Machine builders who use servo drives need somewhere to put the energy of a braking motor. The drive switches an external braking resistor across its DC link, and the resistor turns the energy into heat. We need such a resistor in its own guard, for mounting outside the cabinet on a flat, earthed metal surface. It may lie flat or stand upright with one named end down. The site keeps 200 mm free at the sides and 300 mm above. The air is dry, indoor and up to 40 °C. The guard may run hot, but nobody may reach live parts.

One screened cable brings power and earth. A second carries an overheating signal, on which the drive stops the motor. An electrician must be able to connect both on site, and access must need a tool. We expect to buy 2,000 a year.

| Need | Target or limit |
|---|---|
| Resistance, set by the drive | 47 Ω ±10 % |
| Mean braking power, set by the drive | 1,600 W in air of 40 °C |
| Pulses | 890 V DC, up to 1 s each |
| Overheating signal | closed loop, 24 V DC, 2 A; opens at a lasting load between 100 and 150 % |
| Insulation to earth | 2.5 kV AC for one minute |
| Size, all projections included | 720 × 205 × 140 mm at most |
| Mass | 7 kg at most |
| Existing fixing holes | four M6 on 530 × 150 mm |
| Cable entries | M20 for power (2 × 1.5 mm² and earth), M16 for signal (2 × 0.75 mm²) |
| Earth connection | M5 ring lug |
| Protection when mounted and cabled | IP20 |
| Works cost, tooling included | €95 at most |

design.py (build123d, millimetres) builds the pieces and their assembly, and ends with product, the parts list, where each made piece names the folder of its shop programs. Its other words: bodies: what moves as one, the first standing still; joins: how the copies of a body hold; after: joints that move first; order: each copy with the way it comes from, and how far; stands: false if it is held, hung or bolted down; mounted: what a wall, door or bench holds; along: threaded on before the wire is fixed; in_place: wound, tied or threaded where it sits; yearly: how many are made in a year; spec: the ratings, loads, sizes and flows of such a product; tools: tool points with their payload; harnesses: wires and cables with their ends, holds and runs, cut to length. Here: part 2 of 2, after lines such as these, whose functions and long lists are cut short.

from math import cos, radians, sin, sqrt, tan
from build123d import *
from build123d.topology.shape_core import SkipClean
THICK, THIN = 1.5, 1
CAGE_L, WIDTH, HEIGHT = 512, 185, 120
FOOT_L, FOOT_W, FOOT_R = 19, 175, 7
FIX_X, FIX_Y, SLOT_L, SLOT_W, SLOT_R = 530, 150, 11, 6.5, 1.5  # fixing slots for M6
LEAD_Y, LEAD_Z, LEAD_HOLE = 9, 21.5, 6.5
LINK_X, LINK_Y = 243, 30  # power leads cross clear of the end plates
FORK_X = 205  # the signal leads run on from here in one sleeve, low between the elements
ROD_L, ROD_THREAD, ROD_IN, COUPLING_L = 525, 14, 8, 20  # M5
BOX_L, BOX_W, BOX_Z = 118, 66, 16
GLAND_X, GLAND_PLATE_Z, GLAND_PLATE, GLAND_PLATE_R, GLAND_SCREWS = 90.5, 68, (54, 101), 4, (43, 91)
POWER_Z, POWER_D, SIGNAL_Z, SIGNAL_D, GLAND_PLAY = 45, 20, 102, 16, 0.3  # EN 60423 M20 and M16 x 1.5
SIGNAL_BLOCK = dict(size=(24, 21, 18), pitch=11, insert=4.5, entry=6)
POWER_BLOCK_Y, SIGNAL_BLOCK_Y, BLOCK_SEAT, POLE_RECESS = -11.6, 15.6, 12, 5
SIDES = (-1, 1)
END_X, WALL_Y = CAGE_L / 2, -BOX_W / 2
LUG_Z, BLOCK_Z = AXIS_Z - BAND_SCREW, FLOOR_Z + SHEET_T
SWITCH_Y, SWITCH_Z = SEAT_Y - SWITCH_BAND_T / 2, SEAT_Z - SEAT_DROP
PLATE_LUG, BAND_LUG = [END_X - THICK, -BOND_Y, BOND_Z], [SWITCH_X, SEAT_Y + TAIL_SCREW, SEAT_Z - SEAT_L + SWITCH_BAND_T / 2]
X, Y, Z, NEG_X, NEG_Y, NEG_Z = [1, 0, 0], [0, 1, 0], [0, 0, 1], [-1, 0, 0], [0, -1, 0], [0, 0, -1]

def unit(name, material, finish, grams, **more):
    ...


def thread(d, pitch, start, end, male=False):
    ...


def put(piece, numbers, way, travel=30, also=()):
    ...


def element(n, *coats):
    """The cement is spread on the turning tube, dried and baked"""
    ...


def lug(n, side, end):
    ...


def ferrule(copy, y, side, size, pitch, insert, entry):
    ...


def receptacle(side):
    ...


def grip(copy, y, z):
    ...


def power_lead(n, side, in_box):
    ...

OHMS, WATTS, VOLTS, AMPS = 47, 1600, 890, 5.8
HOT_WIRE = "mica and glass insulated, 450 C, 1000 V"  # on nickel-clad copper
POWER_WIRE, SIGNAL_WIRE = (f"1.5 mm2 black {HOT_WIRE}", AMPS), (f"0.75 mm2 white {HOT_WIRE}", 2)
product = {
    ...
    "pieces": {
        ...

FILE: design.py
        "Flange nut": unit("serrated flange nut M4, class 8, zinc plated", "steel, class 8", "zinc steel", 1.46, threads=[thread(4, 0.7, 0, 4.6)]),
        "Lock washer M4": unit("spring lock washer M4, DIN 127 B, 4.1 x 7.6 x 0.9", "zinc steel", "zinc steel", 0.2),
        "Lock washer M5": unit("spring lock washer M5, DIN 127 B, 5.1 x 9.2 x 1.2", "zinc steel", "zinc steel", 0.4),
        "Lock washer M3": unit("spring lock washer M3, DIN 127 B, 3.1 x 6.2 x 0.8, stainless", "stainless steel", "stainless steel", 0.1),
        "Band washer": unit("conical spring washer M4, DIN 6796, 4.3 x 9 x 1, stainless", "stainless steel", "stainless steel", 0.4),
        "Large washer": unit("large or penny washer ISO7093 M5, 15 x 1, zinc steel", "zinc steel", "zinc steel", 1.2),
        "Band screw": {"bought": "ISO4017 M4x10", "finish": "stainless steel"},
        "Band nut": {"bought": "ISO4032 M4", "finish": "stainless steel"},
        "Clamp screw": {"bought": "ISO7045 M3x30", "finish": "stainless steel"},
        "Switch screw": {"bought": "ISO7045 M3x6", "finish": "stainless steel"},
        "Washer M3": {"bought": "ISO7089 M3", "finish": "stainless steel"},
        "Nut M3": {"bought": "ISO4032 M3", "finish": "stainless steel"},
        "Saddle screw": {"bought": "ISO7045 M3x12", "finish": "nickel"},  # sold with the power gland
        "Block screw": {"bought": "ISO7045 M3x18", "finish": "zinc steel"},
        "Screw M4": {"bought": "ISO4017 M4x8", "finish": "zinc steel"},
        "Earth screw": {"bought": "ISO4017 M4x8", "finish": "zinc steel"},
        "Nut M4": {"bought": "ISO4032 M4", "finish": "zinc steel"},
        "Clinch nut": {"bought": "CLINCH M4", "finish": "zinc steel"},
        "Box screw": {"bought": "ISO4017 M5x12", "finish": "zinc steel"},
        "Coupling nut": unit("hexagon coupling nut M5 x 20, 8 across flats, stainless", "stainless steel", "stainless steel", 6, threads=[thread(5, 0.8, 0, COUPLING_L)]),
        "Rod screw": {"bought": "ISO4017 M5x12", "finish": "zinc steel"},
        "Earth stud": {"bought": "ISO4017 M5x20", "finish": "zinc steel"},
        "Washer M5": {"bought": "ISO7089 M5", "finish": "zinc steel"},
        "Nut M5": {"bought": "ISO4032 M5", "finish": "zinc steel"},
        "Jam nut": {"bought": "ISO4035 M5", "finish": "stainless steel"},
    },
    "bodies": {"frame": []},
    "joins": [
        *[[f"Weld stud-{n}", f"End plate-{(n + 1) // 2}", "weld"] for n in (1, 2, 3, 4)],  # stud welds, on spots ground free of zinc
        *[[f"Terminal band-{n}", f"Tube-{(n + 1) // 2}", "crimp"] for n in (1, 2, 3, 4)],  # pinched shut; when hot the cement keeps them in place
        *[[f"Terminal band-{n}", f"Winding-{(n + 1) // 2}", "weld"] for n in (1, 2, 3, 4)],  # the wire's ends are spot welded
        *[[coat, copy, "glue"] for n, coat in ((1, "Cement coat-1"), (2, "Rear cement coat-1"))  # the cement itself sets on them
          for copy in (f"Tube-{n}", f"Winding-{n}", f"Terminal band-{2 * n - 1}", f"Terminal band-{2 * n}")],
        ["Mica wrap-1", "Rear cement coat-1", "glue"],  # laid between its two layers
        ["Switch band-1", "Rear cement coat-1", "clamp"],
        ["Box wall-1", "Box body-1", "weld"],  # spot welds along the lap
        ["Clinch nut-1", "Box body-1", "press"], ["Clinch nut-2", "Box wall-1", "press"],  # the sheet flows into a groove
    ],
    "order": [
        {"group": "front element", "steps": element(1, "Cement coat-1")},
        {"group": "rear element", "steps": [
            *element(2, "Mica wrap-1", "Rear cement coat-1"), {"put": ["Switch band-1"], "in_place": "opened"},
            put("Thermostat body", [1], NEG_Y, also=["Thermostat cap-1", "Thermostat bracket-1", "Thermostat tabs-1"]),
            put("Switch screw", [1, 2], NEG_Y), put("Lock washer M3", [1, 2], Y), put("Nut M3", [1, 2], Y),
            put("Nut M3", [5], NEG_X), put("Nut M3", [6], X), put("Band spring", [1, 2], [0, 1, -1]), put("Washer M3", [1, 2], [0, 1, -1]),
            put("Clamp screw", [1, 2], [0, 1, -1], 40), put("Nut M3", [7, 8], [0, -1, 1])]},  # locked on the inner ear, with the springs at length
        {"group": "box", "steps": [
            {"put": ["Box body-1"]}, put("Box wall", [1], Y, 40), put("Clinch nut", [1, 2], NEG_Z, 10)]},  # pressed over a horn anvil
        {"group": "box end", "steps": [
            {"put": ["End plate-2"]}, put("Weld stud", [3, 4], NEG_X), put("Power grommet", [1, 2], X, also=["Grommet-1"]),
            {"put": ["@box"], "from": X, "travel": 30},
            put("Lock washer M4", [1, 2], NEG_X), put("Screw M4", [1, 2], NEG_X), put("Nut M4", [1, 2], X, 130),
            put("Large washer", [1, 2], NEG_X), put("Lock washer M5", [3, 4], NEG_X), put("Box screw", [1, 2], NEG_X), put("Nut M5", [5, 6], X, 130),
            {"put": ["Mica sheet-1"], "path": [[0, 0, 10], [110, 0, 0]]},
            put("Power terminal", [1, 2], X, 100, also=["Power block-1"]), put("Signal terminal", [1, 2], X, 100, also=["Signal block-1"]),
            put("Block screw", [1, 2], Z, 120), put("Lock washer M3", [3, 4], NEG_Z), put("Nut M3", [3, 4], NEG_Z),
            put("Earth stud", [1], NEG_Z), put("Lock washer M5", [1], Z, 120), put("Nut M5", [3], Z, 120),
            put("Washer M5", [1], Z, 120), put("Washer M5", [2], Z, 120), put("Lock washer M5", [2], Z, 120), put("Nut M5", [4], Z, 120)]},
        {"group": "glands", "steps": [
            {"put": ["Gland plate-1"]},
            put("Power gland", [1], NEG_Y, also=["Power gland saddle-1", "Power gland seal-1"]),
            put("Saddle screw", [1, 2], X), put("Locknut M20", [1], Y),
            put("Signal gland", [1], NEG_Y, also=["Signal gland nut-1", "Signal gland seal-1"]), put("Locknut M16", [1], Y)]},
        {"put": ["End plate-1"]}, put("Weld stud", [1, 2], X), put("Rod screw", [1, 2], NEG_X), put("Centring bracket", [1, 3], X),
        put("Lock washer M5", [5, 6], X), put("Coupling nut", [1, 2], X),
        *[{"group": f"rod {n}", "steps": [{"put": [f"Tie rod-{n}"]}, put("Jam nut", [n], NEG_X)]} for n in (1, 2)],
        {"put": ["@rod 1"], "from": X, "travel": 20}, {"put": ["@rod 2"], "from": X, "travel": 20},
        put("Mica washer", [1, 3], X, 550),
        {"put": ["@front element"], "from": X, "travel": 550}, {"put": ["@rear element"], "from": X, "travel": 550},
        put("Mica washer", [2, 4], X, 40), put("Centring bracket", [2, 4], X, 40), put("Cover", [1], X, 550),
        {"put": ["@box end"], "from": X, "travel": 40},
        put("Rod spring", [1, 2], X, 40), put("Large washer", [3, 4], X), put("Nut M5", [1, 2], X), put("Jam nut", [3, 4], X),  # on a flat jig
        *[{"put": [f"Flange nut-{n}"], "path": [[12 * e, 0, 0], [0, 15 * s, 0], [0, 0, -40]]}  # these and the leads go in through the open underside
          for n, e, s in ((1, 1, 1), (2, 1, -1), (3, -1, 1), (4, -1, -1))],
        put("Band screw", [1, 2], NEG_Y, 15), put("Band screw", [3, 4], Y, 15),
        put("Band washer", [1, 2], Y, 12), put("Band nut", [1, 2], Y, 12), put("Band washer", [3, 4], NEG_Y, 12), put("Band nut", [3, 4], NEG_Y, 12),
        put("Earth screw", [1], X), put("Earth screw", [2], NEG_Z),
        put("Lock washer M4", [8], NEG_X, 10), put("Nut M4", [6], NEG_X, 10),
        *[{"put": [copy], "path": [[0, 0, 8], [0, 20, 0], [0, 0, -40]]} for copy in ("Lock washer M4-9", "Nut M4-7")],  # round the tail
        {"put": ["@glands"], "from": NEG_Y, "travel": 30}, put("Rating plate", [1], NEG_Y),
        put("Lock washer M4", [3, 4, 5], NEG_Y), put("Screw M4", [3, 4, 5], NEG_Y), put("Nut M4", [3, 4, 5], Y, 10),
        put("Lid", [1], Z, 110), put("Lock washer M4", [6, 7], Z), put("Screw M4", [6, 7], Z),
    ],
    "harnesses": [  # lugs, receptacles and ferrules are bare and nickel-plated, with no plastic sleeves
        {"name": "Link", "after": "Band screw-4", "ends": {"front": lug(1, -1, -1), "rear": lug(3, 1, -1)},
         "runs": [{"via": ["front", 93, *[[-LINK_X, s * LINK_Y, LUG_Z] for s in SIDES], "rear"], "dressed": True}],
         "wires": [["MID", "front.1", "rear.1", *POWER_WIRE]]},
        power_lead(1, -1, 40), power_lead(2, 1, 43),
        {"name": "Signal", "after": "Band screw-4",
         "ends": {"tab1": receptacle(-1), "tab2": receptacle(1),
                  **{f"box{n}": ferrule(f"Signal terminal-{n}", SIGNAL_BLOCK_Y, side, **SIGNAL_BLOCK) for n, side in ((1, -1), (2, 1))}},
         "holds": {"fork": {"at": [FORK_X, -LEAD_Y / 2, SWITCH_Z], "along": X}, "wall": grip("Grommet-1", LEAD_Y, LEAD_Z)},
         "runs": [["tab1", 27, "fork"], ["tab2", 27, "fork"], {"via": ["fork", 55, "wall"], "cover": "white braid"},  # a glass sleeve
                  ["wall", 31, "box1"], ["wall", 34, "box2"]],
         "wires": [[f"T{n}", f"box{n}.1", f"tab{n}.1", *SIGNAL_WIRE] for n in (1, 2)]},
        {"name": "Earth", "after": "Earth screw-2",  # box, lid and far plate are bonded by their screws, cover and near plate by the weld studs
         "ends": {"plate": {"on": "Earth screw-1", "by": "ring M4", "at": PLATE_LUG, "out": Y, "row": NEG_X},
                  "band": {"on": "Earth screw-2", "by": "ring M4", "at": BAND_LUG, "out": X, "row": Z}},
         "runs": [["plate", 90, "band"]],
         "wires": [["PE", "plate.1", "band.1", f"1.5 mm2 green-yellow {HOT_WIRE}"]]},
    ],
    "stands": False, "mounted": ["End plate-1", "End plate-2"],  # the mounting surface closes the cage's underside
    "spec": {
        "size": [FOOT_L + CAGE_L + BOX_L, WIDTH, HEIGHT], "grams": 5800,
        "ohms": OHMS, "watts": WATTS, "watts_lost": WATTS, "cooling": "AN",
        "volts": VOLTS, "amps": AMPS, "hz": 0,  # pulses of 890 V DC and 18.9 A, which come to 5.8 A rms
        "ka": 5, "bil_kv": 6,  # the drive's fuses clear a fault, and the thermostat only signals to the drive
        "ip": 20,  # only when bolted down and cabled
        "hot": {"Winding-1": 410, "Winding-2": 410},
        "mates": [["Gland plate-1", "gland hole M20", [END_X + GLAND_X, WALL_Y - THICK, POWER_Z], NEG_Y],
                  ["Gland plate-1", "gland hole M16", [END_X + GLAND_X, WALL_Y - THICK, SIGNAL_Z], NEG_Y],
                  ["Earth stud-1", "stud M5"], ["End plate-1", f"holes {FIX_Y}"], ["End plate-2", f"holes {FIX_Y}"]],
        "swap": {"pull": Z, "grip": "Cover-1", "release": "four M6 fixing screws", "live": False, "tools": True},
    },
}
